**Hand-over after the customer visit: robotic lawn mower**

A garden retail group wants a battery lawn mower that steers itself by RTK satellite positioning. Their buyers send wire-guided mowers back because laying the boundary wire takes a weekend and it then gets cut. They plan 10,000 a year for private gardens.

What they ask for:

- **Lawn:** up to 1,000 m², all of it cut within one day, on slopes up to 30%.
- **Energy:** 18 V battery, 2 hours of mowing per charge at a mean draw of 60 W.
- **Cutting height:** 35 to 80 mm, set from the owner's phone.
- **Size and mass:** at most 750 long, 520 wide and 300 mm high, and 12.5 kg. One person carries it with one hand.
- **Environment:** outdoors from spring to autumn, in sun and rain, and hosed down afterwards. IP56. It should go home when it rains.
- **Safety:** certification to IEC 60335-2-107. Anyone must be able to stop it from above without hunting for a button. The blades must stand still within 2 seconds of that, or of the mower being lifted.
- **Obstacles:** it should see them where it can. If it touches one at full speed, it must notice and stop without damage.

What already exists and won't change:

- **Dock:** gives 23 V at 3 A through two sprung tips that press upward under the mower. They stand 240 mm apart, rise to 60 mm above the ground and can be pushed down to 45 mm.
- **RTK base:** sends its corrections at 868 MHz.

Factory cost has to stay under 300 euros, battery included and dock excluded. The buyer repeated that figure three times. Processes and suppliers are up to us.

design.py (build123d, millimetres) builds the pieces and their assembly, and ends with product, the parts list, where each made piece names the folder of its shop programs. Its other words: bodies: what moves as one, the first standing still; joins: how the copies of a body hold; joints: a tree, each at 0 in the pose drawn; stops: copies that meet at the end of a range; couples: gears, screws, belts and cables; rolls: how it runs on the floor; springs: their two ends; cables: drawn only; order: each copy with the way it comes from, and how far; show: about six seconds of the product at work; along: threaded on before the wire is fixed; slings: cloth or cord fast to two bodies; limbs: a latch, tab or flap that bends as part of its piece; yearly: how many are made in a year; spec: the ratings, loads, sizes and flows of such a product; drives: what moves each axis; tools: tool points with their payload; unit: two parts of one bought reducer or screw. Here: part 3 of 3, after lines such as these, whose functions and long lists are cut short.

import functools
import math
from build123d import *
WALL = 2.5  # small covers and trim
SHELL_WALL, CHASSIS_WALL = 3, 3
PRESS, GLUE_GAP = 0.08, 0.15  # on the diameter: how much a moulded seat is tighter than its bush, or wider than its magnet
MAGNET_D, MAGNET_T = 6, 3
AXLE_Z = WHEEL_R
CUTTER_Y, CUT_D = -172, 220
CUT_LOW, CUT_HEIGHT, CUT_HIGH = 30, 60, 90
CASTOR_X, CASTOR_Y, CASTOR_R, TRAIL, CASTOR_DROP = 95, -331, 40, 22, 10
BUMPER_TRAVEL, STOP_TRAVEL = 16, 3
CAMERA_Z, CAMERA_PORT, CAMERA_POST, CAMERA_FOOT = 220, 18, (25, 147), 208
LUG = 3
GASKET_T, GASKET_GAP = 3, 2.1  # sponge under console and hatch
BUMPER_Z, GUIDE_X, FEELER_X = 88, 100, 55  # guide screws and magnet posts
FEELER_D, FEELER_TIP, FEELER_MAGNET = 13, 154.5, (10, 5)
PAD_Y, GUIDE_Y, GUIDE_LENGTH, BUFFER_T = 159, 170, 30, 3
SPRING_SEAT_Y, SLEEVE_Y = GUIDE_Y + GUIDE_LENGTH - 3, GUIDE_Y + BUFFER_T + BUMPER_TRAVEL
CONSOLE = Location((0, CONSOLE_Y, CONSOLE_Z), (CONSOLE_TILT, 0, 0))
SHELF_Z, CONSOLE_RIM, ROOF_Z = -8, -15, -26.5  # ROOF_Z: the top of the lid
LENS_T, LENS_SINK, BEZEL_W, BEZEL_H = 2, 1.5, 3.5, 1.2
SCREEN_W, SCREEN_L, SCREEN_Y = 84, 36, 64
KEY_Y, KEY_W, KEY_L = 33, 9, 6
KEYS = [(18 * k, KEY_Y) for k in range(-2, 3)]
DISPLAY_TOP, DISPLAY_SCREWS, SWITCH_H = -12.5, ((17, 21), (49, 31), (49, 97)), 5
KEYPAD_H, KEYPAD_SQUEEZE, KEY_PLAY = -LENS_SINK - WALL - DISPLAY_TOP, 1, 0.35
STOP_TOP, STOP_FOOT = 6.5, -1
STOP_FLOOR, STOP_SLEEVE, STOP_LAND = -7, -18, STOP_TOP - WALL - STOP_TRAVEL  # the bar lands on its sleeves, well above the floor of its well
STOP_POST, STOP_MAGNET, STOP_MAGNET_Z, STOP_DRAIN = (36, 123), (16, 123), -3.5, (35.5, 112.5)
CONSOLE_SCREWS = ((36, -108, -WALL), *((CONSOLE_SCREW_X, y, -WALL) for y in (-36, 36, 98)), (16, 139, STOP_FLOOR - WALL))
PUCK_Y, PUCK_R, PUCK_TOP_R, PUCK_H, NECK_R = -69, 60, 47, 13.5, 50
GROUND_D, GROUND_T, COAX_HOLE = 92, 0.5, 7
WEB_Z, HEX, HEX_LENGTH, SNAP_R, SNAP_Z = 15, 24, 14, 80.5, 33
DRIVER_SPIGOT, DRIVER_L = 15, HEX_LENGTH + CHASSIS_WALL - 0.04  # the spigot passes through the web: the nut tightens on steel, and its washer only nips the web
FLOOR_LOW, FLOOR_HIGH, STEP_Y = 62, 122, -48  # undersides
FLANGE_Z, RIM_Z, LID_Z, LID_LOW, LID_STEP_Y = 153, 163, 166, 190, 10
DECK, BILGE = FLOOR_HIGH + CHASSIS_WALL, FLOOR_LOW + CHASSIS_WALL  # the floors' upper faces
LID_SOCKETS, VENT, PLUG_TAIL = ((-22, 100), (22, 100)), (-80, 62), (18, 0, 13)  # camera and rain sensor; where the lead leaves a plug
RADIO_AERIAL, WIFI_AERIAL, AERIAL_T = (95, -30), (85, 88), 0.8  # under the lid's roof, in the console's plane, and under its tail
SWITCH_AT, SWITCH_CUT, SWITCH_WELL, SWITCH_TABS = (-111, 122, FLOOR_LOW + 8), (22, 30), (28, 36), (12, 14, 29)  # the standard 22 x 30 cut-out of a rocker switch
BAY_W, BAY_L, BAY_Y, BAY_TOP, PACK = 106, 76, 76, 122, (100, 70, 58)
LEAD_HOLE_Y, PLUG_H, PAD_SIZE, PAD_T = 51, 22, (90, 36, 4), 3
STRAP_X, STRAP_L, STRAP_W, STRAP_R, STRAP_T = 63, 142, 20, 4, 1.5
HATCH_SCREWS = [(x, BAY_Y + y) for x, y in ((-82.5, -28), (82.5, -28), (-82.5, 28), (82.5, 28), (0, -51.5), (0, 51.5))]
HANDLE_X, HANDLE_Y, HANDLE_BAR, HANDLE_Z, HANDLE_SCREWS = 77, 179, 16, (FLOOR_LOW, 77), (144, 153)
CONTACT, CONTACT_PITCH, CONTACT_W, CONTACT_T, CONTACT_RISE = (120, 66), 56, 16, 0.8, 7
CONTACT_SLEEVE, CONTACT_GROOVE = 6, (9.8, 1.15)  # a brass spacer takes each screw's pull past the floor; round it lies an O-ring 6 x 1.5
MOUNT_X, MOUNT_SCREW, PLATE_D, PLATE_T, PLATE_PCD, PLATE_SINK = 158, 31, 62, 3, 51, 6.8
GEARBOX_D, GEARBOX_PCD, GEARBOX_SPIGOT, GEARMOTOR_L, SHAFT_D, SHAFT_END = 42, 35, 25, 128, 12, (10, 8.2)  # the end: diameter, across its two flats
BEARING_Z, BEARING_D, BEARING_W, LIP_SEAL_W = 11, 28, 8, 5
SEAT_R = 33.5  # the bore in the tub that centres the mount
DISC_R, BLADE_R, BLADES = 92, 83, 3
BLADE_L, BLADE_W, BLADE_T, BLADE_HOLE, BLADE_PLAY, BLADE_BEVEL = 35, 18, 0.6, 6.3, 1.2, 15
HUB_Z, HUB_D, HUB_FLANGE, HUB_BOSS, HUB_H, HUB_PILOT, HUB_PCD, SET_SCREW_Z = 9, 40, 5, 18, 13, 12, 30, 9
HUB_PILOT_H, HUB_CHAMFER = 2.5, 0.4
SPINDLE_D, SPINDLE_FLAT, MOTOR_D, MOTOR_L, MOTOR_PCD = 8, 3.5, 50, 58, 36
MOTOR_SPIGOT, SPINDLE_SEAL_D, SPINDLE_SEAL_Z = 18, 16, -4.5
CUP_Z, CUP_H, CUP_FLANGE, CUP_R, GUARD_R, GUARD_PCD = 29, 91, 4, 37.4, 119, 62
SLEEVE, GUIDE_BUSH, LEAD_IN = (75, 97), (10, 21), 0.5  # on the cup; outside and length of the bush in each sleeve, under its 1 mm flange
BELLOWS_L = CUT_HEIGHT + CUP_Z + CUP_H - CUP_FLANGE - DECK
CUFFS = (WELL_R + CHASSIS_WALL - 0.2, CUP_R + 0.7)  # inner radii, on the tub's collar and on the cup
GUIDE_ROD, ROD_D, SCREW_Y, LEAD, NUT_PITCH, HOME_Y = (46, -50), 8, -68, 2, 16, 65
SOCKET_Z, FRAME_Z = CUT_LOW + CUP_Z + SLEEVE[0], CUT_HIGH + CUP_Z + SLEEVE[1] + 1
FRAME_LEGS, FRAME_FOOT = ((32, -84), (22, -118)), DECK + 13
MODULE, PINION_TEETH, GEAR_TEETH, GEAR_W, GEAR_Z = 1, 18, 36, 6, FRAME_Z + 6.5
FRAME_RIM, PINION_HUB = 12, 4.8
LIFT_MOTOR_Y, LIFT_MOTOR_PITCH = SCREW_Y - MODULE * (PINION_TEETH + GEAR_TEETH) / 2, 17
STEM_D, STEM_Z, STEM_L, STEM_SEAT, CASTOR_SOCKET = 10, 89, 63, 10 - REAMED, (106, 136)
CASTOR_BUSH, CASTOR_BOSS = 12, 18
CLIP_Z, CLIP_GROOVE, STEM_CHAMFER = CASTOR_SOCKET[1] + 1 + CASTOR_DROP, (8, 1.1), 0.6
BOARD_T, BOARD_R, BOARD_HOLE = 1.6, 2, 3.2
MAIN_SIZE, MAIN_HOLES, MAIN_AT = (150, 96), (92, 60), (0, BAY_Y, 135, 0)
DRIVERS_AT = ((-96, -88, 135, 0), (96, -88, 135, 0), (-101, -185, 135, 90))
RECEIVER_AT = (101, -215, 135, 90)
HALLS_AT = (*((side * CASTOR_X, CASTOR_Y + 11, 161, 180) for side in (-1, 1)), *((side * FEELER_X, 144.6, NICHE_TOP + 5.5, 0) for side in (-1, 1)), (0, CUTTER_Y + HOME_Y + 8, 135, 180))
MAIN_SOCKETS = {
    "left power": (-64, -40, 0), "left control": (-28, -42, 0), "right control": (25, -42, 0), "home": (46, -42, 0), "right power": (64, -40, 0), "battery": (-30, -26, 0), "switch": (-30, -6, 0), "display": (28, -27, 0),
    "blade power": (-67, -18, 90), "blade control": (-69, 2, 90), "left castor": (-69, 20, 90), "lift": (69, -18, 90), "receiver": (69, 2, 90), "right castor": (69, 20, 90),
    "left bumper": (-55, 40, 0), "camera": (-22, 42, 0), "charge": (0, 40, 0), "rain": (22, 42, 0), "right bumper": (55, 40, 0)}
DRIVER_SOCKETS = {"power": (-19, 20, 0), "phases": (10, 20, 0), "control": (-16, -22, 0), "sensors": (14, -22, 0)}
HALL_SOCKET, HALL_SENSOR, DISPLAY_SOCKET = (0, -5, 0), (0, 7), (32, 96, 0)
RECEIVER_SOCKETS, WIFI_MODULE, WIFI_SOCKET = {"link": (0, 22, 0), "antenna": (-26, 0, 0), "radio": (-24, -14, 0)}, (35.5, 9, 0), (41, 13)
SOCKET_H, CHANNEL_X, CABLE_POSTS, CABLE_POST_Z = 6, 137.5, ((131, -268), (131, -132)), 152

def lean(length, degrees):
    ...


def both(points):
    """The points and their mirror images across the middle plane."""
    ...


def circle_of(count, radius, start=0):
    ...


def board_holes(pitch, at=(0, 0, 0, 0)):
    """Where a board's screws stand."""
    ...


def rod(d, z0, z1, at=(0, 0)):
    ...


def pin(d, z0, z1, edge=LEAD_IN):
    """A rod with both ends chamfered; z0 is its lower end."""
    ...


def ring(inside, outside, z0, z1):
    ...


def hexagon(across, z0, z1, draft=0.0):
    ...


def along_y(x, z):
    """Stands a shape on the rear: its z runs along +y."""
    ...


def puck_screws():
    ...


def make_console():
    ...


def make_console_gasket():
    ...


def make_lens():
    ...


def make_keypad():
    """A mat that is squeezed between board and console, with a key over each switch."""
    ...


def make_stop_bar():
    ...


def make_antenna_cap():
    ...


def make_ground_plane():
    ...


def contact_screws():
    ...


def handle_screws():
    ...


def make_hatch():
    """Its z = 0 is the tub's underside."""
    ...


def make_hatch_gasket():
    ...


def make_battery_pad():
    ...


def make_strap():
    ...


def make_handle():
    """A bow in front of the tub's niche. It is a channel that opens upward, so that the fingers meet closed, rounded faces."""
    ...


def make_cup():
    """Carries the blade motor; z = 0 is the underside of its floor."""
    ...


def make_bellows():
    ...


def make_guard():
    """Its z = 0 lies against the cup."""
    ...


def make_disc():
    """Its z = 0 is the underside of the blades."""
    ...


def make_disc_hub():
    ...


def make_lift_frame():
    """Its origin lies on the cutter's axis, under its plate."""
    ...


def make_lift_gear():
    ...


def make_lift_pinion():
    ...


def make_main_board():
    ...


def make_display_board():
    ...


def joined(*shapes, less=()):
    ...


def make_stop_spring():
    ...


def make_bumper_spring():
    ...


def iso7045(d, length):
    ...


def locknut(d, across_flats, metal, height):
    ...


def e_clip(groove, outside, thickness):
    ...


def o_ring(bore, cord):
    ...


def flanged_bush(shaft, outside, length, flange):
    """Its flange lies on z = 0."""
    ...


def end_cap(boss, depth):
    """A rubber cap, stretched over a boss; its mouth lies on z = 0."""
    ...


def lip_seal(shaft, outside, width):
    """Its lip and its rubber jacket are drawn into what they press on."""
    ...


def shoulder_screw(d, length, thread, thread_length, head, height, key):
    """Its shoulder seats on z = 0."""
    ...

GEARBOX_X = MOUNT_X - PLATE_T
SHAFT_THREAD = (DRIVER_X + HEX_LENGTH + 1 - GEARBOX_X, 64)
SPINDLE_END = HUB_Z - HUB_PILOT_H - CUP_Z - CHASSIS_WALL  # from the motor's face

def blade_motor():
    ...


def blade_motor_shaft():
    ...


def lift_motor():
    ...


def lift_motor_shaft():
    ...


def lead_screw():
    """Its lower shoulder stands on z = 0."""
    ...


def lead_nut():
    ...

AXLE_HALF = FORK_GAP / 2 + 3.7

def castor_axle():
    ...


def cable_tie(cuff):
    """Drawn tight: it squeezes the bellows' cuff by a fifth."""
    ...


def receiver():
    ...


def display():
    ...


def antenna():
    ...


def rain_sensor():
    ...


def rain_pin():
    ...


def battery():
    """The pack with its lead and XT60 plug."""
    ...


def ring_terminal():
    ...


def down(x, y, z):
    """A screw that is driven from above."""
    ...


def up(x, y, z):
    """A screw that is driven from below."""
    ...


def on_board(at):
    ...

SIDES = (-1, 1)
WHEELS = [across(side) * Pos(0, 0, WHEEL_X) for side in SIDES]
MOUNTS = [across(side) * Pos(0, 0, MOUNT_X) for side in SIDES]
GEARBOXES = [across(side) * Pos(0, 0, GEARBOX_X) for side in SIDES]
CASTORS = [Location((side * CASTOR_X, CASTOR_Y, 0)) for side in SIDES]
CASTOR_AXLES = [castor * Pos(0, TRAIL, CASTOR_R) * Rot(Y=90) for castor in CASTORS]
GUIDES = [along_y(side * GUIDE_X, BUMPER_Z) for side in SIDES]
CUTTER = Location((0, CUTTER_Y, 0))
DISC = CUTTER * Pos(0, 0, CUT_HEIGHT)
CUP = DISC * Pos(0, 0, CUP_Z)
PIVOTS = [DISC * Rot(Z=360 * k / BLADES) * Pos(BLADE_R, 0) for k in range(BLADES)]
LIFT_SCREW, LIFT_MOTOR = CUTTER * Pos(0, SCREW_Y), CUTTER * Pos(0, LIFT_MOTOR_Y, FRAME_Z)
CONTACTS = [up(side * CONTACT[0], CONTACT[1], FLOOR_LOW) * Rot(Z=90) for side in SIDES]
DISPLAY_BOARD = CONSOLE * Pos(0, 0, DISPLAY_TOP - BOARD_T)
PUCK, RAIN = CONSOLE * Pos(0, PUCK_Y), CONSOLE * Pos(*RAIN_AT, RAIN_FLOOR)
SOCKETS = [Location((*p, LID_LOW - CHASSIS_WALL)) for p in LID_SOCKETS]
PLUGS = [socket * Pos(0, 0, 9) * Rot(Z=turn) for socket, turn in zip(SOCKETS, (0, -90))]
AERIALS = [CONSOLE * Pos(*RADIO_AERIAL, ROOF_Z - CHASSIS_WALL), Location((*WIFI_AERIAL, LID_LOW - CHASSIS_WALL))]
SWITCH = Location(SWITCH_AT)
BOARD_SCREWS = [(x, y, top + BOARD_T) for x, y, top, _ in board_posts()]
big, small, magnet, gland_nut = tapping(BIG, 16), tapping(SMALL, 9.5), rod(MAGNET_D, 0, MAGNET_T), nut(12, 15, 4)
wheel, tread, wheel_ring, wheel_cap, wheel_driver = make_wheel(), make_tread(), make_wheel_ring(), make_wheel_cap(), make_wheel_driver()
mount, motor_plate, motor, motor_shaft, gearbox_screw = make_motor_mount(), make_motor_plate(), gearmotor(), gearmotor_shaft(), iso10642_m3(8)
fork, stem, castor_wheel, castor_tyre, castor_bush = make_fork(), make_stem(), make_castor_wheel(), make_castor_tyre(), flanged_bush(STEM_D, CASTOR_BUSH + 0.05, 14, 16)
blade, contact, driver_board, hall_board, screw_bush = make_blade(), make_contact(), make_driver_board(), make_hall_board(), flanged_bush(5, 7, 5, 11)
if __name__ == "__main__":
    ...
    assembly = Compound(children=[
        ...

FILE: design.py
        *[guide * Pos(0, 0, GUIDE_Y) * shoulder_screw(8, GUIDE_LENGTH, 6, 11, 13, 5.5, 4) for guide in GUIDES],  # Bumper guide
        *[guide * Pos(0, 0, PAD_Y) * make_bumper_spring() for guide in GUIDES],  # Bumper spring
        *[guide * Pos(0, 0, GUIDE_Y) * ring(8.2, 12.5, 0, BUFFER_T) for guide in GUIDES],  # Bumper buffer
        *[along_y(side * FEELER_X, BUMPER_Z) * Pos(0, 0, FEELER_TIP) * rod(FEELER_MAGNET[0], 0, FEELER_MAGNET[1]) for side in SIDES],  # Bumper magnet
        CONSOLE * make_console(),  # Console-1
        CONSOLE * Pos(0, 0, ROOF_Z) * make_console_gasket(),  # Console gasket-1
        *[CONSOLE * up(x, y, ROOF_Z - CHASSIS_WALL) * big for x, y, _ in both(CONSOLE_SCREWS)],  # Console screw
        CONSOLE * Pos(0, 0, -LENS_SINK) * make_lens(),  # Lens-1
        CONSOLE * Pos(0, 0, DISPLAY_TOP) * make_keypad(),  # Keypad-1
        CONSOLE * Pos(0, SCREEN_Y, DISPLAY_TOP) * display(),  # Display-1
        DISPLAY_BOARD * make_display_board(),  # Display board-1
        *[DISPLAY_BOARD * up(*p, 0) * small for p in both(DISPLAY_SCREWS)],  # Display screw
        CONSOLE * make_stop_bar(),  # Stop bar-1
        *[CONSOLE * Pos(*p, STOP_FLOOR) * make_stop_spring() for p in both([STOP_POST])],  # Stop spring
        *[CONSOLE * Pos(*p, STOP_MAGNET_Z) * magnet for p in both([STOP_MAGNET])],  # Stop magnet
        *[CONSOLE * up(*p, STOP_SLEEVE) * ring(3.2, 12, 0, 1) for p in both([STOP_POST])],  # Stop washer
        *[CONSOLE * up(*p, STOP_SLEEVE - 1) * small for p in both([STOP_POST])],  # Stop screw
        PUCK * make_antenna_cap(),  # Antenna cap-1
        PUCK * make_ground_plane(),  # Ground plane-1
        PUCK * Pos(0, 0, GROUND_T) * antenna(),  # Antenna-1
        PUCK * Pos(0, 0, 1.85) * o_ring(2 * NECK_R - 0.7, 3),  # Cap seal-1
        *[CONSOLE * up(*p, -WALL) * small for p in puck_screws()],  # Cap screw
        RAIN * rain_sensor(),  # Rain sensor-1
        *[RAIN * Pos(side * 3.5, 0, 0.8) * rain_pin() for side in SIDES],  # Rain pin
        *[place * wheel for place in WHEELS],  # Wheel
        *[place * tread for place in WHEELS],  # Tread
        *[place * wheel_ring for place in WHEELS],  # Wheel ring
        *[place * wheel_cap for place in WHEELS],  # Wheel cap
        *[place * Pos(0, 0, WEB_Z - HEX_LENGTH) * wheel_driver for place in WHEELS],  # Wheel driver
        *[place * Pos(0, 0, WEB_Z - HEX_LENGTH + DRIVER_L) * ring(8.4, 24, 0, 2) for place in WHEELS],  # Wheel washer
        *[place * Pos(0, 0, WEB_Z - HEX_LENGTH + DRIVER_L + 2) * locknut(8, 13, 6.8, 9.2) for place in WHEELS],  # Wheel nut
        *[place * motor for place in GEARBOXES],  # Gearmotor
        *[place * motor_shaft for place in GEARBOXES],  # Gearmotor shaft
        *[place * motor_plate for place in MOUNTS],  # Motor plate
        *[place * Pos(*p) * gearbox_screw for place in MOUNTS for p in circle_of(4, GEARBOX_PCD / 2, 45)],  # Gearbox screw
        *[place * mount for place in MOUNTS],  # Motor mount
        *[place * up(*p, -PLATE_T) * small for place in MOUNTS for p in circle_of(4, PLATE_PCD / 2)],  # Plate screw
        *[place * Pos(0, 0, BEARING_Z) * ring(17.3, BEARING_D, 0, BEARING_W) for place in MOUNTS],  # Bearing outer ring
        *[place * Pos(0, 0, BEARING_Z) * ring(SHAFT_D, 17.1, 0, BEARING_W) for place in MOUNTS],  # Bearing inner ring
        *[place * Pos(0, 0, BEARING_Z + BEARING_W + WALL) * lip_seal(SHAFT_D, BEARING_D, LIP_SEAL_W) for place in MOUNTS],  # Shaft seal
        *[place * Pos(0, 0, -0.75) * o_ring(2 * SEAT_R, 2) for place in MOUNTS],  # Mount seal
        *[place * down(x, y, CHASSIS_WALL) * big for place in MOUNTS for x, y, _ in board_holes((2 * MOUNT_SCREW,) * 2)],  # Mount screw
        *[place * fork for place in CASTORS],  # Fork
        *[place * Pos(0, 0, STEM_Z) * stem for place in CASTORS],  # Stem
        *[place * Pos(0, 0, CLIP_Z) * Rot(Z=90) * e_clip(8, 16, 1) for place in CASTORS],  # Stem clip
        *[place * Pos(0, 0, STEM_Z + STEM_L) * magnet for place in CASTORS],  # Castor magnet
        *[place * end * castor_bush for end in (up(0, 0, CASTOR_SOCKET[0]), down(0, 0, CASTOR_SOCKET[1])) for place in CASTORS],  # Castor bush
        *[place * Pos(0, 0, CASTOR_SOCKET[1] - 4.5) * end_cap(CASTOR_BOSS, 25) for place in CASTORS],  # Castor cap
        *[place * castor_wheel for place in CASTOR_AXLES],  # Castor wheel
        *[place * castor_tyre for place in CASTOR_AXLES],  # Castor tyre
        *[place * castor_axle() for place in CASTOR_AXLES],  # Castor axle
        *[place * Pos(0, 0, AXLE_HALF) * e_clip(5, 11, 0.7) for place in CASTOR_AXLES],  # Axle clip
        CUP * make_cup(),  # Cup-1
        CUP * Pos(0, 0, CHASSIS_WALL) * blade_motor(),  # Blade motor-1
        CUP * Pos(0, 0, CHASSIS_WALL) * blade_motor_shaft(),  # Blade motor shaft-1
        CUP * Pos(0, 0, SPINDLE_SEAL_Z) * lip_seal(SPINDLE_D, SPINDLE_SEAL_D, LIP_SEAL_W),  # Spindle seal-1
        *[CUP * up(*p, 0) * ring(4.1, 7.2, 0, 1) for p in circle_of(4, MOTOR_PCD / 2, 45)],  # Motor washer
        *[CUP * up(*p, -1) * iso7045(4, 8) for p in circle_of(4, MOTOR_PCD / 2, 45)],  # Motor screw
        CUP * make_guard(),  # Guard-1
        *[CUP * up(*p, -WALL) * big for p in circle_of(3, GUARD_PCD / 2, 90)],  # Guard screw
        DISC * Pos(0, 0, HUB_Z) * make_disc_hub(),  # Disc hub-1
        DISC * Pos(SPINDLE_FLAT + 5, 0, HUB_Z + SET_SCREW_Z) * Rot(Y=90) * joined(rod(4, 0, -5), less=[hexagon(2, 0, -2.3)]),  # Set screw-1
        DISC * up(0, 0, HUB_Z - HUB_PILOT_H) * ring(4.25, 10, 0, 0.8),  # Spindle washer-1
        DISC * up(0, 0, HUB_Z - HUB_PILOT_H - 0.8) * iso7045(4, 8),  # Spindle screw-1
        DISC * make_disc(),  # Disc-1
        *[DISC * up(*p, HUB_Z - CHASSIS_WALL) * iso7045(4, 8) for p in circle_of(3, HUB_PCD / 2, 60)],  # Disc screw
        *[pivot * up(0, 0, BLADE_PLAY) * ring(4, 5, -8, 0) for pivot in PIVOTS],  # Blade insert
        *[pivot * blade for pivot in PIVOTS],  # Blade
        *[pivot * up(0, 0, BLADE_PLAY) * shoulder_screw(6, BLADE_PLAY, 4, 7, 11, 2.4, 3) for pivot in PIVOTS],  # Blade screw
        CUTTER * Pos(0, 0, DECK) * make_bellows(),  # Bellows-1
        CUTTER * Pos(0, 0, DECK + 1) * cable_tie(CUFFS[0]),  # Lower tie-1
        CUTTER * Pos(0, 0, DECK + BELLOWS_L - 4.6) * cable_tie(CUFFS[1]),  # Upper tie-1
        *[CUTTER * Pos(*p, DECK) * pin(ROD_D, 0, 100, 1) for p in both([GUIDE_ROD])],  # Guide rod
        *[CUP * Pos(*p, SLEEVE[1]) * flanged_bush(ROD_D, GUIDE_BUSH[0] + 0.05, GUIDE_BUSH[1], 14) for p in both([GUIDE_ROD])],  # Guide bush
        CUP * Pos(0, HOME_Y, CUP_H - CUP_FLANGE - MAGNET_T) * magnet,  # Home magnet-1
        LIFT_SCREW * Pos(0, 0, SOCKET_Z) * lead_screw(),  # Lead screw-1
        CUP * Pos(0, SCREW_Y, CUP_H) * lead_nut(),  # Lead nut-1
        *[CUP * down(*p, CUP_H + 3.5) * small for p in both([(NUT_PITCH / 2, SCREW_Y)])],  # Nut screw
        *[LIFT_SCREW * Pos(0, 0, z) * screw_bush for z in (SOCKET_Z - 1, FRAME_Z + CHASSIS_WALL + 2)],  # Screw bush
        CUTTER * Pos(0, 0, FRAME_Z) * make_lift_frame(),  # Lift frame-1
        *[CUTTER * down(*p, FRAME_FOOT + CHASSIS_WALL) * big for p in both(FRAME_LEGS)],  # Frame screw
        LIFT_MOTOR * lift_motor(),  # Lift motor-1
        LIFT_MOTOR * Rot(Z=180 / PINION_TEETH + 90) * lift_motor_shaft(),  # Lift motor shaft-1

        *[LIFT_MOTOR * down(*p, CHASSIS_WALL) * iso7045(3, 6) for p in both([(LIFT_MOTOR_PITCH / 2, 0)])],  # Lift motor screw
        LIFT_MOTOR * Pos(0, 0, GEAR_Z - FRAME_Z) * Rot(Z=180 / PINION_TEETH + 90) * make_lift_pinion(),  # Lift pinion-1
        LIFT_MOTOR * Pos(0, 0, GEAR_Z - FRAME_Z + PINION_HUB) * ring(4 - PRESS, 9.7, 0, 0.8),  # Pinion retainer-1
        LIFT_SCREW * Pos(0, 0, GEAR_Z) * make_lift_gear(),  # Lift gear-1
        LIFT_SCREW * Pos(0, 0, GEAR_Z + GEAR_W + 0.1) * e_clip(4, 9, 0.7),  # Gear clip-1
        Location((0, BAY_Y, FLOOR_LOW)) * battery(),  # Battery-1
        Location((0, BAY_Y + 12, BAY_TOP - PAD_T)) * make_battery_pad(),  # Battery pad-1
        Location((0, BAY_Y, FLOOR_LOW - STRAP_T)) * make_strap(),  # Strap-1
        *[up(side * STRAP_X, BAY_Y, FLOOR_LOW - STRAP_T) * big for side in SIDES],  # Strap screw
        Location((0, BAY_Y, FLOOR_LOW - GASKET_T)) * make_hatch_gasket(),  # Hatch gasket-1
        Location((0, BAY_Y, FLOOR_LOW)) * make_hatch(),  # Hatch-1
        *[up(*p, FLOOR_LOW - GASKET_GAP - WALL) * big for p in HATCH_SCREWS],  # Hatch screw
        Location() * make_handle(),  # Handle-1
        *[up(*p, HANDLE_Z[1] - LUG) * big for p in handle_screws()],  # Handle screw
        *[place * contact for place in CONTACTS],  # Contact
        *[Location((*p, FLOOR_LOW)) * ring(4.2, CONTACT_SLEEVE, 0, CHASSIS_WALL) for p in contact_screws()],  # Contact sleeve
        *[Location((*p, FLOOR_LOW + CONTACT_GROOVE[1] / 2)) * o_ring(CONTACT_SLEEVE, 1.5) for p in contact_screws()],  # Contact seal
        *[up(*p, FLOOR_LOW - CONTACT_T) * iso7045(4, 12) for p in contact_screws()],  # Contact screw
        *[Location((*p, BILGE)) * ring_terminal() for p in contact_screws()[:2]],  # Ring terminal
        *[Location((*p, BILGE + 0.8 * (k < 2))) * locknut(4, 7, 3.2, 5) for k, p in enumerate(contact_screws())],  # Contact nut
        on_board(MAIN_AT) * make_main_board(),  # Main board-1
        *[on_board(at) * driver_board for at in DRIVERS_AT],  # Driver board
        *[on_board(at) * hall_board for at in HALLS_AT],  # Hall board
        on_board(RECEIVER_AT) * receiver(),  # Receiver-1
        *[down(*p) * small for p in BOARD_SCREWS],  # Board screw
    ])


def copies(name, *numbers):
    """Name-1 to Name-n, or from the first number to the second."""
    first, last = (1, *numbers)[-2:] if numbers else (1, 1)
    return [f"{name}-{k}" for k in range(first, last + 1)]


def each(k, *names):
    return [f"{name}-{k}" for name in names]


def spot(place, *point):
    return list((place * Pos(*point)).position) if point else list(place.position)


def put(names, way=None, travel=300, **more):
    return {"put": [names] if isinstance(names, str) else names, **({"from": list(way), "travel": travel} if way else {}), **more}


def made(material, finish, folder=None, **more):
    return {"folder": folder, "material": material, "finish": finish, **more}


def bought(name, finish=None, material=None, grams=None, **more):
    return {key: value for key, value in {"bought": name, "finish": finish, "material": material, "grams": grams, **more}.items() if value is not None}


def thread(male, d, pitch, start, end):
    return {"male": male, "d": d, "pitch": pitch, "from": list(start), "to": list(end)}


UP, DOWN, FRONT, REAR, LEFT, RIGHT = (0, 0, 1), (0, 0, -1), (0, -1, 0), (0, 1, 0), (-1, 0, 0), (1, 0, 0)
CONSOLE_UP = tuple(CONSOLE.z_axis.direction)
CONSOLE_DOWN = tuple(-v for v in CONSOLE_UP)
GREY, DARK, BLACK, CHASSIS = "#a3a3a3 plastic", "#555658 plastic", "#232325 plastic", "#2e2f31 plastic"
GEARMOTOR = "brushless motor 42 mm 18 V 30 W with Hall sensors, spring-applied brake 0.05 N m and 130:1 planetary gearbox"
BLADE_MOTOR = "brushless motor 50 mm 18 V 90 W 3000 rpm with Hall sensors"
LIFT_GEARMOTOR = "geared DC motor 25 mm 18 V 4 W 180 rpm with encoder"
LEAD_SCREW = "lead screw Tr8x2 with flange nut, ends machined"
RAIN_SENSOR = "rain sensor, two stainless pins in a potted holder"
MAIN_SWITCH = "sealed two-pole rocker switch IP67, 24 V DC 20 A, with panel gasket"

# The foam of the gaskets and of the main seal is closed-cell EPDM sponge
# Machine screws and the set screw come with a thread-locking patch
PIECES = {
    "Cover": made("ASA", GREY), "Belt": made("ASA", "#4b4c4e plastic"), "Skirt": made("PP", BLACK), "Left arch": made("PP", BLACK), "Right arch": made("PP", BLACK),
    "Comb": made("PP", BLACK), "Bumper": made("ASA", BLACK), "Console": made("ASA", DARK), "Console gasket": made("foam", "black rubber"),
    "Lens": made("PC", "clear"), "Keypad": made("silicone", "#b9babc plastic"), "Stop bar": made("ASA", "#ee2a24 plastic"), "Antenna cap": made("ASA", DARK),
    "Ground plane": made("galvanised steel DX51D", "zinc steel"), "Stop spring": made("stainless steel 304", "stainless steel"), "Bumper spring": made("stainless steel 304", "stainless steel"),
    "Wheel": made("PP", BLACK), "Tread": made("TPE", "#1c1c1d plastic"), "Wheel ring": made("ASA", "#1fb9cd plastic"), "Wheel cap": made("ASA", "#66676a plastic"),
    "Wheel driver": made("sintered stainless steel", "stainless steel"), "Motor mount": made("PA6-GF30", BLACK), "Motor plate": made("galvanised steel DX51D", "zinc steel"),
    "Tub": made("ABS", CHASSIS), "Lid": made("ABS", CHASSIS), "Hatch": made("ABS", CHASSIS), "Hatch gasket": made("foam", "black rubber"), "Battery pad": made("foam", "#333333 plastic"),
    "Strap": made("galvanised steel DX51D", "zinc steel"), "Contact": made("brass C260", "nickel"), "Handle": made("PP-GF30", BLACK),
    "Cup": made("PA6-GF30", BLACK), "Bellows": made("rubber EPDM", "black rubber"), "Guard": made("PP", BLACK), "Disc": made("PA6-GF30", "#6d6e70 plastic"),
    "Disc hub": made("aluminium 6061-T6", "aluminium", threads=[thread(False, 4, 0.7, (*p, 0), (*p, HUB_FLANGE)) for p in circle_of(3, HUB_PCD / 2, 60)] + [thread(False, 4, 0.7, (HUB_BOSS / 2, 0, SET_SCREW_Z), (SPINDLE_D / 2, 0, SET_SCREW_Z))]),
    "Blade": made("stainless steel 420", "stainless steel"), "Lift frame": made("PA6-GF30", BLACK), "Lift gear": made("acetal (POM)", "white plastic"), "Lift pinion": made("PA6", "#e6dfc8 plastic"),
    "Fork": made("PA6-GF30", BLACK), "Stem": made("stainless steel 303", "stainless steel"), "Castor wheel": made("PA6", "#66676a plastic"), "Castor tyre": made("TPE", "#1c1c1d plastic"),
    "Main board": made("FR4", "green"), "Driver board": made("FR4", "green"), "Hall board": made("FR4", "green"), "Display board": made("FR4", "green"),
    **{f"{name} screw": bought("TAPPING 3.9x16", "stainless steel") for name in ("Lid", "Arch", "Body", "Comb", "Console", "Mount", "Guard", "Frame", "Strap", "Hatch", "Handle")},
    **{f"{name} screw": bought("TAPPING 2.9x9.5", "stainless steel") for name in ("Camera", "Display", "Stop", "Cap", "Plate", "Nut", "Board")},
    **{f"{name} magnet": bought("MAGNET 6x3") for name in ("Stop", "Castor", "Home")}, "Bumper magnet": bought("MAGNET 10x5"),
    "Belt screw": bought("TAPPING 3.9x38", "stainless steel"), "Flank screw": bought("TAPPING 3.9x19", "stainless steel"), "Gearbox screw": bought("ISO10642 M3x8"),
    **{f"{name} screw": bought("ISO7045 M4x8", "stainless steel") for name in ("Motor", "Spindle", "Disc")},
    "Contact screw": bought("self-sealing pan head screw M4 x 12, O-ring under the head", "stainless steel", "stainless steel 304", 2, threads=[thread(True, 4, 0.7, (0, 0, 0), (0, 0, -12))]),
    "Motor washer": bought("bonded sealing washer 4.1 x 7.2 x 1", "stainless steel", "stainless steel 304", 0.2), "Spindle washer": bought("washer 4.25 x 10 x 0.8", "stainless steel", "stainless steel 304", 0.4),
    "Pinion retainer": bought("push-on retainer for a 4 mm shaft", "blackened steel", "spring steel", 0.2),
    "Bumper buffer": bought("self-adhesive rubber buffer ring 8.2 x 12.5 x 3", "black rubber", "rubber EPDM", 0.3), "Castor cap": bought("EPDM end cap 17.5 x 25", "black rubber", "rubber EPDM", 2.4),
    "Lift motor screw": bought("ISO7045 M3x6"), "Set screw": bought("ISO4026 M4x5", "stainless steel"), "Contact nut": bought("ISO10511 M4", "stainless steel"),
    "Wheel washer": bought("large washer ISO 7093, 8.4 x 24 x 2", "stainless steel", "stainless steel 304", 6), "Wheel nut": bought("ISO7040 M8", "stainless steel"), "Blade insert": bought("INSERT M4x8"), "Bumper insert": bought("INSERT M6x12"),
    "Stem clip": bought("DIN6799 8", "stainless steel"), "Axle clip": bought("DIN6799 5", "stainless steel"), "Gear clip": bought("DIN6799 4"),
    "Bearing outer ring": bought("BEARING 6001"), "Bearing inner ring": bought("BEARING 6001"),
    "Cap seal": bought("ORING 99x3"), "Mount seal": bought("ORING 67x2"), "Contact seal": bought("ORING 6x1.5"),
    "Contact sleeve": bought("nickel-plated brass spacer 4.2 x 6 x 3", "nickel", "brass C360", 0.4),
    "Panel socket": bought("M8 panel socket IP67, 4-pole, rear mounted by M12 x 1.5, with seal and leads", "nickel", "brass C360", 8, threads=[thread(True, 12, 1.5, (0, 0, 0), (0, 0, 9)), thread(False, 8, 1, (0, 0, 9), (0, 0, 3))]),
    "Plug": bought("shielded angled M8 plug IP67, 4-pole, with knurled ring, fitted to its lead", "nickel", "brass C360", 11, threads=[thread(True, 8, 1, (0, 0, 0), (0, 0, -5))]),
    "Main switch": bought(MAIN_SWITCH, BLACK, "PA6", 14), "Switch rocker": bought(MAIN_SWITCH, "#c0281e plastic", "PA6", 2), "Switch seal": bought(MAIN_SWITCH, "black rubber", "silicone", 0.3),
    "Gland nut": bought("gland locknut M12 x 1.5", BLACK, "PA6", 1, threads=[thread(False, 12, 1.5, (0, 0, 0), (0, 0, 4))]),
    "Vent": bought("membrane vent M12 x 1.5 IP67", BLACK, "PA6", 2, threads=[thread(True, 12, 1.5, (0, 0, 0), (0, 0, -8))]),
    "Main seal": bought("EPDM sponge cord ring 4.5 mm, spliced", "black rubber", "foam", 12),
    "Shaft seal": bought("lip seal 12 x 28 x 5 NBR", "black rubber", "rubber NBR", 4), "Spindle seal": bought("lip seal 8 x 16 x 5 NBR", "black rubber", "rubber NBR", 2),
    "Stop washer": bought("washer 3.2 x 12 x 1", "stainless steel", "stainless steel 304", 0.8),
    "Bumper guide": bought("shoulder screw ISO 7379 8 x 30 M6", "stainless steel", "stainless steel 304", 19, threads=[thread(True, 6, 1, (0, 0, 0), (0, 0, -11))]),
    "Blade screw": bought("mower blade shoulder screw M4, shoulder 6 x 1.2", "stainless steel", "stainless steel 304", 3, threads=[thread(True, 4, 0.7, (0, 0, 0), (0, 0, -7))]),
    "Castor axle": bought("grooved clevis pin 6 x 40", "stainless steel", "stainless steel 304", 10),
    "Castor bush": bought("flanged plain bearing 10 x 12 x 15", "#d9cf9a plastic", "acetal (POM)", 1), "Screw bush": bought("flanged plain bearing 5 x 7 x 6", "#d9cf9a plastic", "acetal (POM)", 0.3),
    "Guide bush": bought("flanged plain bearing 8 x 10 x 22", "#d9cf9a plastic", "acetal (POM)", 1), "Guide rod": bought("hardened and ground shaft 8 x 100", "chrome", "hardened shaft steel", 39),
    "Lower tie": bought("cable tie 3.6 x 300", "white plastic", "PA6", 1), "Upper tie": bought("cable tie 3.6 x 300", "white plastic", "PA6", 1),
    "Lead screw": bought(LEAD_SCREW, "stainless steel", "stainless steel 304", 30), "Lead nut": bought(LEAD_SCREW, "brass", "brass C360", 12),
    "Gearmotor": bought(GEARMOTOR, "zinc steel", "mild steel S235", 885, threads=[thread(False, 3, 0.5, (*p, 0), (*p, -8)) for p in circle_of(4, GEARBOX_PCD / 2, 45)]),
    "Gearmotor shaft": bought(GEARMOTOR, "stainless steel", "stainless steel 420", 62, threads=[thread(True, 8, 1.25, (0, 0, SHAFT_THREAD[0]), (0, 0, SHAFT_THREAD[1]))]),
    "Blade motor": bought(BLADE_MOTOR, "aluminium", "aluminium A380", 305, threads=[thread(False, 4, 0.7, (*p, 0), (*p, 5)) for p in circle_of(4, MOTOR_PCD / 2, 45)]),
    "Blade motor shaft": bought(BLADE_MOTOR, "stainless steel", "stainless steel 420", 25, threads=[thread(False, 4, 0.7, (0, 0, SPINDLE_END), (0, 0, SPINDLE_END + 10))]),
    "Lift motor": bought(LIFT_GEARMOTOR, "zinc steel", "mild steel S235", 95, threads=[thread(False, 3, 0.5, (*p, 0), (*p, -5)) for p in both([(LIFT_MOTOR_PITCH / 2, 0)])]),
    "Lift motor shaft": bought(LIFT_GEARMOTOR, "stainless steel", "stainless steel 420", 1.9),
    "Battery": bought("lithium-ion pack 5S3P 18650, 18 V 7.5 Ah, with protection board, thermistor, 20 A fuse and XT60 lead", "#1766c4 plastic", "PVC", 800),
    "Receiver": bought("RTK GNSS receiver module with 868 MHz radio, 5 V 1 W", "green", "FR4", 28), "Antenna": bought("dual-band active GNSS patch antenna, 3.3 V", "#d8c9a8 plastic", "FR4", 55),
    "Display": bought("LCD module 3.5 inch, 3.3 V 0.2 W, with backlight", "#9fa2a4 plastic", "glass", 30), "Camera": bought("sealed vision camera IP67 with its own processor (NPU, 256 MB), USB, 5 V 2 W", BLACK, "aluminium A380", 55),
    "Radio antenna": bought("self-adhesive 868 MHz antenna 80 x 14 with coax lead", BLACK, "FR4", 3), "Wi-Fi antenna": bought("self-adhesive 2.4 GHz antenna 40 x 10 with coax lead", BLACK, "FR4", 1),
    "Rain sensor": bought(RAIN_SENSOR, "#111111 plastic", "ABS", 2), "Rain pin": bought(RAIN_SENSOR, "stainless steel", "stainless steel 316", 0.12),
    "Ring terminal": bought("crimp ring terminal M4, 1.5 mm2", "tin", "copper", 1),
}
for name, piece in PIECES.items():
    if "folder" in piece:
        piece["folder"] = name.lower().replace(" ", "_")

HANDS = ((1, "left", LEFT), (2, "right", RIGHT))
BODIES = {
    "chassis": ["Tub-1"],
    **{f"{hand} wheel": each(k, "Wheel", "Tread", "Wheel ring", "Wheel cap", "Wheel driver", "Wheel washer", "Wheel nut", "Gearmotor shaft", "Bearing inner ring") for k, hand, _ in HANDS},
    **{f"{hand} castor": each(k, "Fork", "Stem", "Stem clip", "Castor magnet", "Castor axle", "Axle clip") for k, hand, _ in HANDS},
    **{f"{hand} castor wheel": each(k, "Castor wheel", "Castor tyre") for k, hand, _ in HANDS},
    "carriage": each(1, "Cup", "Blade motor", "Spindle seal", "Guard", "Upper tie", "Home magnet", "Lead nut") + copies("Motor washer", 4) + copies("Motor screw", 4) + copies("Guard screw", 3) + copies("Guide bush", 2) + copies("Nut screw", 2),
    "disc": each(1, "Blade motor shaft", "Disc hub", "Set screw", "Spindle washer", "Spindle screw", "Disc") + copies("Disc screw", 3) + copies("Blade insert", BLADES) + copies("Blade screw", BLADES),
    **{f"blade {k}": [f"Blade-{k}"] for k in range(1, BLADES + 1)},
    "lift screw": each(1, "Lead screw", "Lift gear", "Gear clip"),
    "lift rotor": each(1, "Lift motor shaft", "Lift pinion", "Pinion retainer"),
    "rocker": ["Switch rocker-1"],
    "bumper": ["Bumper-1"] + copies("Bumper magnet", 2),
    "stop bar": ["Stop bar-1"] + copies("Stop magnet", 2) + copies("Stop washer", 2) + copies("Stop screw", 2),
}

JOINS = [
    *[[f"{a}-{k}", f"{b}-{k}", how] for k in (1, 2) for a, b, how in (
        ("Tread", "Wheel", "overmould"), ("Wheel cap", "Wheel", "snap"), ("Bearing outer ring", "Motor mount", "press"), ("Bearing inner ring", "Gearmotor shaft", "glue"), ("Shaft seal", "Motor mount", "press"),
        ("Castor tyre", "Castor wheel", "overmould"), ("Stem", "Fork", "press"), ("Castor magnet", "Stem", "glue"))],
    *[[copy, host, "press"] for host, names in (
        ("Tub-1", copies("Castor bush", 4) + copies("Bumper insert", 2) + copies("Guide rod", 2) + copies("Castor cap", 2) + ["Screw bush-1"]), ("Cup-1", copies("Guide bush", 2) + ["Spindle seal-1"]),
        ("Lift frame-1", ["Screw bush-2"]), ("Lift motor shaft-1", ["Lift pinion-1", "Pinion retainer-1"]), ("Disc-1", copies("Blade insert", BLADES))) for copy in names],
    *[[copy, host, "glue"] for host, names in (("Bumper-1", copies("Bumper magnet", 2)), ("Stop bar-1", copies("Stop magnet", 2)), ("Cup-1", ["Home magnet-1"]),
                                                ("Tub-1", copies("Bumper buffer", 2)), ("Lid-1", each(1, "Radio antenna", "Wi-Fi antenna"))) for copy in names],
    ["Lens-1", "Console-1", "glue"], ["Rain sensor-1", "Console-1", "glue"], *[[pin, "Rain sensor-1", "glue"] for pin in copies("Rain pin", 2)],
    ["Antenna-1", "Ground plane-1", "glue"], ["Display-1", "Display board-1", "glue"], ["Battery pad-1", "Tub-1", "glue"], ["Main switch-1", "Tub-1", "snap"],
    ["Lower tie-1", "Bellows-1", "clamp"], ["Bellows-1", "Tub-1", "clamp"], ["Upper tie-1", "Cup-1", "clamp"],
]

JOINTS = [
    *[{"name": f"{hand} wheel", "type": "hinge", "on": "chassis", "moves": f"{hand} wheel", "at": spot(WHEELS[k - 1]), "axis": RIGHT} for k, hand, _ in HANDS],
    {"name": "height", "type": "slide", "on": "chassis", "moves": "carriage", "at": spot(CUP, *GUIDE_ROD, SLEEVE[0]), "axis": UP, "range": [CUT_LOW - CUT_HEIGHT, CUT_HIGH - CUT_HEIGHT]},
    {"name": "lift screw", "type": "hinge", "on": "chassis", "moves": "lift screw", "at": spot(LIFT_SCREW, 0, 0, FRAME_Z), "axis": UP},
    {"name": "lift rotor", "type": "hinge", "on": "chassis", "moves": "lift rotor", "at": spot(LIFT_MOTOR), "axis": UP},
    {"name": "disc", "type": "hinge", "on": "carriage", "moves": "disc", "at": spot(CUP), "axis": UP},
    *[{"name": f"blade {k}", "type": "hinge", "on": "disc", "moves": f"blade {k}", "at": spot(pivot), "axis": UP} for k, pivot in enumerate(PIVOTS, 1)],
    *[{"name": f"{hand} castor", "type": "turn-slide", "on": "chassis", "moves": f"{hand} castor", "at": spot(CASTORS[k - 1], 0, 0, FLOOR_HIGH), "axis": UP, "range": {"slide": [-CASTOR_DROP, 0], "turn": [-180, 180]}, "lifted": True, "holds_by": "load"} for k, hand, _ in HANDS],
    *[{"name": f"{hand} castor wheel", "type": "hinge", "on": f"{hand} castor", "moves": f"{hand} castor wheel", "at": spot(CASTOR_AXLES[k - 1]), "axis": RIGHT} for k, hand, _ in HANDS],
    {"name": "bumper", "type": "slide", "on": "chassis", "moves": "bumper", "at": [GUIDE_X, SPRING_SEAT_Y, BUMPER_Z], "axis": FRONT, "range": [0, BUMPER_TRAVEL]},
    {"name": "stop bar", "type": "slide", "on": "chassis", "moves": "stop bar", "at": spot(CONSOLE, *STOP_POST, STOP_FLOOR), "axis": CONSOLE_DOWN, "range": [0, STOP_TRAVEL]},
    {"name": "main switch", "type": "hinge", "on": "chassis", "moves": "rocker", "at": spot(SWITCH), "axis": RIGHT, "range": [0, 18], "holds_by": ["Main switch-1", "Switch rocker-1"]},
]

STOPS = [
    {"joint": "height", "at": CUT_LOW - CUT_HEIGHT, "between": ["Cup-1", "Tub-1"]}, {"joint": "height", "at": CUT_HIGH - CUT_HEIGHT, "between": ["Guide bush-1", "Lift frame-1"]},
    {"joint": "bumper", "at": 0, "between": ["Bumper-1", "Bumper guide-1"]}, {"joint": "bumper", "at": BUMPER_TRAVEL, "between": ["Bumper-1", "Bumper buffer-1"]},
    {"joint": "stop bar", "at": 0, "between": ["Stop washer-1", "Console-1"]}, {"joint": "stop bar", "at": STOP_TRAVEL, "between": ["Stop bar-1", "Console-1"]},
    *[{"joint": f"{hand} castor.slide", "at": at, "between": [f"{name}-{k}", f"Castor bush-{k + bush}"]} for k, hand, _ in HANDS for at, name, bush in ((0, "Fork", 0), (-CASTOR_DROP, "Stem clip", 2))],
]


def drive_unit(k, out):
    """A gearmotor on its plate and mount, built aside."""
    back, four = tuple(-v for v in out), (4 * k - 3, 4 * k)
    return {"group": f"drive {k}", "steps": [
        put(f"Motor mount-{k}"), put(each(k, "Bearing outer ring", "Bearing inner ring"), back, 40), put(f"Shaft seal-{k}", out, 20),
        {"group": f"motor {k}", "steps": [put(each(k, "Gearmotor", "Gearmotor shaft")), put(f"Motor plate-{k}", out, 80), put(copies("Gearbox screw", *four), out, 80)]},
        put(f"@motor {k}", back, 90), put(copies("Plate screw", *four), back, 130), put(f"Mount seal-{k}", back, 130)]}


def castor_unit(k):
    return {"group": f"castor {k}", "steps": [
        put(f"Fork-{k}"), put(f"Stem-{k}", UP, 30), put(f"Castor magnet-{k}", UP, 10),
        {"group": f"castor wheel {k}", "steps": [put(f"Castor wheel-{k}"), put(f"Castor tyre-{k}", in_place="poured")]},
        put(f"@castor wheel {k}", DOWN, 70), put(f"Castor axle-{k}", LEFT, 60), put(f"Axle clip-{k}", UP, 20)]}


def wheel_steps(k, out):
    return [put(f"Wheel driver-{k}", out, 60), {"group": f"wheel {k}", "steps": [put(f"Wheel-{k}"), put(f"Tread-{k}", in_place="poured")]},
            *(put(name, out, 70) for name in (f"@wheel {k}", *each(k, "Wheel washer", "Wheel nut", "Wheel ring", "Wheel cap")))]


ORDER = [
    put("Tub-1"), put(copies("Castor bush", 2), DOWN, 70), put(copies("Castor bush", 3, 4), UP, 60), put(copies("Bumper insert", 2), REAR, 30), put(copies("Bumper buffer", 2), REAR, 30),
    put(each(1, "Main switch", "Switch rocker", "Switch seal"), DOWN, 50), put("Screw bush-1", UP, 50), put(copies("Guide rod", 2), UP, 60),
    *[step for k in (1, 2) for step in (castor_unit(k), put(f"@castor {k}", DOWN, 120))], put(copies("Stem clip", 2), path=[[0, -18, 0], [0, 0, 100]]), put(copies("Castor cap", 2), UP, 60),
    put(copies("Contact sleeve", 4), DOWN, 30), put(copies("Contact seal", 4), DOWN, 30), put(copies("Contact", 2), DOWN, 30), put(copies("Contact screw", 4), DOWN, 30), put(copies("Ring terminal", 2), UP, 120), put(copies("Contact nut", 4), UP, 120),
    put("Bellows-1", UP, 120), put("Lower tie-1", in_place="tied"),
    {"group": "carriage", "steps": [
        put("Cup-1"), put(copies("Guide bush", 2), UP, 40), put("Spindle seal-1", UP, 110), put("Home magnet-1", DOWN, 110), put(each(1, "Blade motor", "Blade motor shaft"), UP, 140),
        put(copies("Motor washer", 4), DOWN, 40), put(copies("Motor screw", 4), DOWN, 40), put(each(1, "Lead screw", "Lead nut"), UP, 90), put(copies("Nut screw", 2), UP, 70)]},
    put(copies("Hall board", 5), UP, 160), put("@carriage", UP, 180), put("Upper tie-1", in_place="tied"),
    {"group": "lift", "steps": [put("Lift frame-1"), put("Screw bush-2", UP, 20), put(each(1, "Lift motor", "Lift motor shaft"), DOWN, 110), put(copies("Lift motor screw", 2), UP, 30), put("Lift pinion-1", UP, 20), put("Pinion retainer-1", UP, 20)]},
    put("@lift", UP, 110), put(copies("Frame screw", 4), UP, 120), put("Lift gear-1", UP, 20), put("Gear clip-1", LEFT, 200),
    *[step for k, _, out in HANDS for step in (drive_unit(k, out), put(f"@drive {k}", out, 140))], *[put(copies("Mount screw", 4 * k - 3, 4 * k), out, 90) for k, _, out in HANDS],
    put(["Main board-1", "Receiver-1", *copies("Driver board", 3)], UP, 120), put(copies("Board screw", len(BOARD_SCREWS)), UP, 170),
    {"group": "console", "steps": [
        put("Console-1"), put(each(1, "Lens", "Ground plane", "Cap seal"), CONSOLE_UP, 30), put("Antenna-1", CONSOLE_UP, 30), put("Antenna cap-1", CONSOLE_UP, 30), put(copies("Cap screw", 3), CONSOLE_DOWN, 50),
        put(["Rain sensor-1", *copies("Rain pin", 2)], CONSOLE_UP, 40), put(copies("Stop spring", 2), CONSOLE_UP, 40),
        {"group": "stop bar", "steps": [put("Stop bar-1"), put(copies("Stop magnet", 2), CONSOLE_DOWN, 30)]},
        put("@stop bar", CONSOLE_UP, 40), put(copies("Stop washer", 2), CONSOLE_DOWN, 40), put(copies("Stop screw", 2), CONSOLE_DOWN, 40), put("Keypad-1", CONSOLE_DOWN, 40),
        {"group": "display", "steps": [put("Display board-1"), put("Display-1", CONSOLE_UP, 20)]}, put("@display", CONSOLE_DOWN, 40), put(copies("Display screw", 6), CONSOLE_DOWN, 40)]},
    {"group": "lid", "steps": [
        put("Lid-1"), put("Vent-1", UP, 60), put([*copies("Panel socket", 2), "Gland nut-3"], DOWN, 50), put(copies("Gland nut", 2), UP, 60), put(each(1, "Main seal", "Radio antenna", "Wi-Fi antenna"), DOWN, 80),
        put("Console gasket-1", CONSOLE_UP, 30), put("@console", CONSOLE_UP, 40), put(copies("Console screw", 2 * len(CONSOLE_SCREWS)), CONSOLE_DOWN, 90),
        put("Camera-1", UP, 60), put(copies("Camera screw", 2), UP, 60), put(copies("Plug", 2), UP, 70)]},
    put("@lid", UP, 100), put(copies("Lid screw", 14), UP, 130),
    put("Battery pad-1", DOWN, 90), put("Battery-1", DOWN, 110), put("Strap-1", DOWN, 80), put(copies("Strap screw", 2), DOWN, 80), put("Hatch gasket-1", DOWN, 80), put("Hatch-1", DOWN, 80), put(copies("Hatch screw", 6), DOWN, 80),
    put("Handle-1", DOWN, 80), put(copies("Handle screw", 4), DOWN, 80),
    put(copies("Bumper spring", 2), REAR, 60), {"group": "bumper", "steps": [put("Bumper-1"), put(copies("Bumper magnet", 2), FRONT, 40)]}, put("@bumper", REAR, 70), put(copies("Bumper guide", 2), REAR, 80),
    put("Comb-1", DOWN, 110), put(copies("Comb screw", 6), DOWN, 120),
    {"group": "shell", "steps": [
        put("Cover-1"), put("Belt-1", DOWN, 110), put(["Left arch-1", "Right arch-1"], DOWN, 200),
        put(copies("Arch screw", 4), DOWN, 200), put("Skirt-1", DOWN, 170), put(copies("Belt screw", 4) + copies("Flank screw", 2), DOWN, 210)]},
    put("@shell", UP, 250), put(copies("Body screw", 6), DOWN, 240),
    *[step for k, _, out in HANDS for step in wheel_steps(k, out)],
    put("Disc hub-1", DOWN, 100), put("Set screw-1", path=[[20, 0, 0], [0, 0, -100]]), put("Spindle washer-1", DOWN, 90), put("Spindle screw-1", DOWN, 90),
    put("Guard-1", DOWN, 100), put(copies("Guard screw", 3), DOWN, 110),
    {"group": "disc", "steps": [put("Disc-1"), put(copies("Blade insert", BLADES), DOWN, 20), put(copies("Blade", BLADES), DOWN, 20), put(copies("Blade screw", BLADES), DOWN, 20)]},
    put("@disc", DOWN, 90), put(copies("Disc screw", 3), DOWN, 90),
]


def cable(d, finish, *way, carried=0):
    """A cable along the corners of its way, bent to four diameters; its first corners may ride on the carriage."""
    way, through = [Vector(p) for p in way], []
    for k, corner in enumerate(way):
        runs = [(b - a).normalized() for a, b in zip(way[max(k - 1, 0):k + 1], way[max(k, 1):k + 2])]
        back = lean(4 * d, runs[0].get_angle(runs[-1]) / 2)
        through += [["carriage" if k < carried else "chassis", list(corner + run * back * side), list(run)] for run, side in zip(runs, (-1, 1))]
    return {"d": d, "finish": finish, "through": through}


def plug(board, socket, high):
    """From a socket straight up to the height at which its cable turns."""
    x, y, z = spot(on_board(board), *socket[:2], BOARD_T + SOCKET_H)
    return [(x, y, z), (x, y, high)]


def to_main(name, high):
    return plug(MAIN_AT, MAIN_SOCKETS[name], high)[::-1]


def in_channel(side, start, z, name):
    """Along the tub's wall, behind its posts, and over the wheel motor to the main board."""
    return [(side * CHANNEL_X, start, z), (side * CHANNEL_X, -45, z), (side * (CHANNEL_X - 10), 5, z + 24), *to_main(name, z + 24)]


def from_lid(k, name):
    """From a socket in the lid, round a loop that lets the lid be lifted."""
    x, y, z = spot(SOCKETS[k], 0, 0, -8)
    return [(x, y, z), (x, y, 166), (2.2 * x, y + 16, 166), (2.2 * x, 148, 166), (0.4 * x, 148, 166), *to_main(name, 166)]


def from_switch(pole, end, high):
    """From a tab of the main switch straight up; pole -1 breaks the dock's lead, pole 1 the battery's."""
    x, y, z = spot(SWITCH, pole * SWITCH_TABS[0] / 2, end * SWITCH_TABS[1] / 2, SWITCH_TABS[2])
    return [(x, y, z), (x, y, high)]


def from_contact(k, high):
    x, y = contact_screws()[k]
    return [(x, y + 16, BILGE + 2), (x, y + 40, BILGE + 2), (x, y + 40, high)]


def to_pin(name, dx, high):
    return [(x + dx, y, z) for x, y, z in to_main(name, high)]


POWER, SIGNAL, LEAD_GREY = "#c0281e plastic", "black rubber", "#8a8c8f plastic"
MOTOR_END, MOTOR_TOP, CUP_TOP = GEARBOX_X - GEARMOTOR_L, CUT_HEIGHT + CUP_Z + CHASSIS_WALL + MOTOR_L, CUT_HEIGHT + CUP_Z + CUP_H
DISPLAY_PLUG, RAIN_LEAD, COAX = spot(DISPLAY_BOARD, *DISPLAY_SOCKET[:2], -SOCKET_H), spot(RAIN, 0, 0, -WALL), spot(PUCK, 0, 0, GROUND_T)
# The stick-on antennas' leads have a loop each, so that they are plugged in and out with the lid raised
WIFI_LEAD_Z = LID_LOW - CHASSIS_WALL - AERIAL_T - 0.6
RADIO_LOOP, WIFI_LOOP = ((126, -175, 205), (106, -175, 195)), [(x, y, WIFI_LEAD_Z) for x, y in ((122, WIFI_AERIAL[1]), (122, 126), (80, 126))]

# Rails
#   VBAT, 18 V (15 to 21), 9 A rated and 19 A peak: battery, XT60 plug, two silicone cores of 1.5 mm2, 20 A fuse on the main board, one pole of the main switch.
#   Charge, 23 V 3 A from the dock: one 1.5 mm2 core from each contact, the plus through the main switch's other pole; then a 5 A fuse,
#     a transistor that the controller opens at 21 V, and a diode. With the main switch off, neither battery nor dock reaches anything.
#   5 V 3 A: step-down converter on the main board, fed through a diode each from VBAT and from the dock, so that a flat mower wakes and charges; feeds receiver, camera and buzzer.
#   3.3 V 0.8 A: regulator on the main board; feeds controller, Wi-Fi module, inertial sensor, Hall boards, encoder and the display board.
#   12 V 0.1 A and 3.3 V: regulators on each driver board, for its gate drivers, its controller and the motor's Hall sensors.
# Loads and inputs
#   Wheel motors (1.7 A, 4.2 A peak) and blade motor (5 A, 10 A peak): one driver board each, by a three-core phase cable and a five-core cable
#     for their Hall sensors, at the wheels a seven-core one that feeds the brake too. A power cable and a control cable tie each driver to the main board.
#     They brake by shorting their windings. Each wheel's spring-applied brake takes 5 W to let go, and 1.25 W at half the voltage to stay off.
#   Lift motor (0.3 A, 1 A stalled) and its encoder: H-bridge and counter on the main board, one six-core cable. The bridge limits it to 0.56 A, the drive's peak of 300 N.
#   Two castor, two bumper and one home Hall board: inputs of the controller, one three-core cable each.
#   Receiver: serial port, four cores; the GNSS antenna and the 868 MHz antenna for the base's corrections by a coax each.
#   Wi-Fi and Bluetooth, for the owner's phone: a module on the main board, its antenna by coax.
#   Camera: it finds obstacles itself, and reports them by USB. Rain sensor: analogue input. Both plug into sealed sockets in the lid; the shell carries no wiring.
#   Stop bar: two magnets, south pole down, over two Hall sensors on the display board. Each channel says "run" only between 9 and 23 mT: it has 17 at rest,
#     23 after 1.1 mm, and 32 on the near side when the bar is pressed at one end. Both run in the display cable to a flip-flop on the main board, which either clears
#     and only the START key, on a core of its own, sets again. Cleared, it shuts the lift's bridge and the wheel brakes' current, and gates on each driver board open the upper transistors
#     and close the lower ones: the windings stay shorted, whatever the controllers do, and the disc stands within a second or so.
#   The buzzer sounds through the sealed tub and its membrane vent.
CABLES = [
    *[cable(3, finish, (x, LEAD_HOLE_Y, FLOOR_LOW + PACK[2] + PLUG_H), (x, LEAD_HOLE_Y, 154.5), (x, -30, 154.5), (x, -30, 179), (x, 20, 179), *to_pin("battery", x, 179))
      for x, finish in ((3.6, POWER), (-3.6, SIGNAL))],  # this loop lets the plug be drawn out through the hatch
    *[cable(3, POWER, *from_switch(1, end, high), (-62, 82 + 2 * end, high), *to_pin("switch", 3.6 * end, high)) for end, high in ((-1, 177), (1, 183))],
    cable(2.5, POWER, *from_contact(0, 118), *from_switch(-1, -1, 118)[::-1]), cable(2.5, POWER, *from_switch(-1, 1, 173), (-90, 138, 173), *to_pin("charge", -2, 173)),
    cable(2.5, SIGNAL, *from_contact(1, 176), *to_pin("charge", 2, 176)),
    *[lead for k, hand, (side, _, _) in HANDS for driver in [DRIVERS_AT[k - 1]] for lead in (
        cable(4, POWER, *plug(driver, DRIVER_SOCKETS["power"], 166), *to_main(f"{hand} power", 166)),
        cable(3, LEAD_GREY, *plug(driver, DRIVER_SOCKETS["control"], 178), *to_main(f"{hand} control", 178)),
        cable(4, SIGNAL, (side * MOTOR_END, -6, AXLE_Z), (side * (MOTOR_END - 17.5), -6, AXLE_Z), (side * (MOTOR_END - 17.5), -6, 160), *plug(driver, DRIVER_SOCKETS["phases"], 160)[::-1]),
        cable(3, LEAD_GREY, (side * MOTOR_END, 4, AXLE_Z), (side * (MOTOR_END - 14), 4, AXLE_Z), (side * (MOTOR_END - 14), 4, 171), *plug(driver, DRIVER_SOCKETS["sensors"], 171)[::-1]),
        cable(2.5, LEAD_GREY, *plug(HALLS_AT[k - 1], HALL_SOCKET, 180), (side * 122, -300, 180), *in_channel(side, -282, 140, f"{hand} castor")),
        cable(2.5, LEAD_GREY, *plug(HALLS_AT[k + 1], HALL_SOCKET, 158), *to_main(f"{hand} bumper", 158)))],
    cable(4, POWER, *plug(DRIVERS_AT[2], DRIVER_SOCKETS["power"], 182), *in_channel(-1, -150, 150, "blade power")),
    cable(3, LEAD_GREY, *plug(DRIVERS_AT[2], DRIVER_SOCKETS["control"], 162), (-130, -186, 162), *in_channel(-1, -155, 145, "blade control")),
    *[cable(d, finish, (x, CUTTER_Y, MOTOR_TOP), (x, CUTTER_Y, CUP_TOP + 6), (x - 26, CUTTER_Y + 28, CUP_TOP + 6), (-96 - 2 * x, -108 + 2 * x, 192), *plug(DRIVERS_AT[2], DRIVER_SOCKETS[name], 192)[::-1], carried=2)
      for d, finish, x, name in ((4, SIGNAL, 4, "phases"), (3, LEAD_GREY, -4, "sensors"))],
    cable(3, SIGNAL, spot(LIFT_MOTOR, 0, 0, -62), spot(LIFT_MOTOR, 0, 0, -78), (100, -275, 138), (CHANNEL_X - 1, -252, 145), *in_channel(1, -225, 145, "lift")),
    cable(2.5, LEAD_GREY, *plug(HALLS_AT[4], HALL_SOCKET, 153), (46, -30, 153), *to_main("home", 153)),
    cable(3, LEAD_GREY, *plug(RECEIVER_AT, RECEIVER_SOCKETS["link"], 162), (130, -195, 162), *in_channel(1, -160, 150, "receiver")),
    cable(2, "#8b5a3c plastic", COAX, (*COAX[:2], 195), (0, -355, 195), (60, -345, 195), *plug(RECEIVER_AT, RECEIVER_SOCKETS["antenna"], 195)[::-1]),
    cable(3.5, LEAD_GREY, DISPLAY_PLUG, (*DISPLAY_PLUG[:2], 212), (110, -105, 208), (110, -50, 205), (48, -20, 192), (48, 22, 176), *to_main("display", 176)),
    cable(1.2, LEAD_GREY, spot(AERIALS[0], 0, 0, -AERIAL_T - 0.6), spot(AERIALS[0], 20, 0, -AERIAL_T - 0.6), *RADIO_LOOP, *plug(RECEIVER_AT, RECEIVER_SOCKETS["radio"], 185)[::-1]),
    cable(1.2, LEAD_GREY, (*WIFI_AERIAL, WIFI_LEAD_Z), *WIFI_LOOP, *plug(MAIN_AT, WIFI_SOCKET, WIFI_LEAD_Z)[:0:-1], spot(on_board(MAIN_AT), *WIFI_SOCKET, BOARD_T + 3.2)),
    cable(3, SIGNAL, (9, CAMERA_POST[1] - 8, CAMERA_FOOT + 6), spot(PLUGS[0], PLUG_TAIL[0] + 13, *PLUG_TAIL[1:]), spot(PLUGS[0], *PLUG_TAIL)), cable(3, SIGNAL, *from_lid(0, "camera")),
    cable(2.5, SIGNAL, RAIN_LEAD, (*RAIN_LEAD[:2], 229), (8, 14, 234), spot(PLUGS[1], PLUG_TAIL[0] + 30, *PLUG_TAIL[1:]), spot(PLUGS[1], *PLUG_TAIL)), cable(2.5, SIGNAL, *from_lid(1, "rain")),
]

product = {
    "name": "RTK robotic lawn mower",
    "yearly": 10000,
    "pieces": PIECES,
    "bodies": BODIES,
    "joins": JOINS,
    "joints": JOINTS,
    "stops": STOPS,
    "couples": [
        {"follows": "lift screw", "drive": "height", "ratio": -360 / LEAD, "between": ["Lead screw-1", "Lead nut-1"], "unit": True},
        {"follows": "lift rotor", "drive": "lift screw", "ratio": -GEAR_TEETH / PINION_TEETH, "between": ["Lift pinion-1", "Lift gear-1"]}],
    "drives": [
        *[{"joint": f"{hand} wheel", "by": each(k, "Gearmotor", "Gearmotor shaft"), "rated": 4, "peak": 10, "speed": 260} for k, hand, _ in HANDS],
        {"joint": "disc", "by": each(1, "Blade motor", "Blade motor shaft"), "rated": 0.28, "peak": 0.6, "speed": 18000},
        {"joint": "height", "by": each(1, "Lift motor", "Lift motor shaft"), "rated": 150, "peak": 300, "speed": 3}],
    "tools": [{"on": "Disc-1", "at": spot(DISC), "payload_kg": 0}],
    # It drives both ways: at full speed only with the wheel end leading, which bumper and camera watch.
    # Comb first it does 0.2 m/s at most, and a knock is felt by the inertial sensor and the wheels' current.
    "rolls": {"along": FRONT, "wheels": [[f"{hand} {wheel}", f"{tyre}-{k}"] for k, hand, _ in HANDS for wheel, tyre in (("wheel", "Tread"), ("castor wheel", "Castor tyre"))]},

    "springs": [
        *[{"copy": f"Bumper spring-{k}", "from": ["chassis", spot(guide, 0, 0, PAD_Y)], "to": ["bumper", spot(guide, 0, 0, SPRING_SEAT_Y)]} for k, guide in enumerate(GUIDES, 1)],
        *[{"copy": f"Stop spring-{k}", "from": ["chassis", spot(CONSOLE, *p, STOP_FLOOR)], "to": ["stop bar", spot(CONSOLE, *p, STOP_TOP - WALL)]} for k, p in enumerate(both([STOP_POST]), 1)]],
    "limbs": [{"name": f"key {k}", "of": "Keypad-1", "box": [[x - KEY_W / 2 - 0.2, y - KEY_L / 2 - 0.2, SWITCH_H], [x + KEY_W / 2 + 0.2, y + KEY_L / 2 + 0.2, 1.5 - DISPLAY_TOP]],
               "at": spot(CONSOLE, x, y + 5, DISPLAY_TOP + KEYPAD_H), "axis": RIGHT, "range": [0, 8]} for k, (x, y) in enumerate(KEYS, 1)],
    "slings": [["Bellows-1", "chassis", "carriage"]],
    "cables": CABLES,
    "order": ORDER,
    # The disc runs clockwise from above, the way that tightens its end screw; the hub's set screw on the shaft's flat carries the torque.
    "show": [
        {"move": {"height": CUT_HIGH - CUT_HEIGHT}, "seconds": 0.8},
        {"move": {"height": -20, "disc": -720}, "seconds": 1.2},
        {"move": {"roll": 500, "disc": -3600}, "seconds": 2.5, "steady": True},
        {"move": {"left castor.turn": 180, "right castor.turn": 180, "roll": 380, "disc": -4320}, "seconds": 1},
        {"move": {"bumper": BUMPER_TRAVEL, "stop bar": STOP_TRAVEL}, "seconds": 0.4},
        {"move": {"bumper": 0, "stop bar": 0}, "seconds": 0.3}],
    "spec": {"size": [458, 671, 260], "grams": 11000, "volts": 18, "watts": 60, "ip": 56, "run_hours": 2},
}
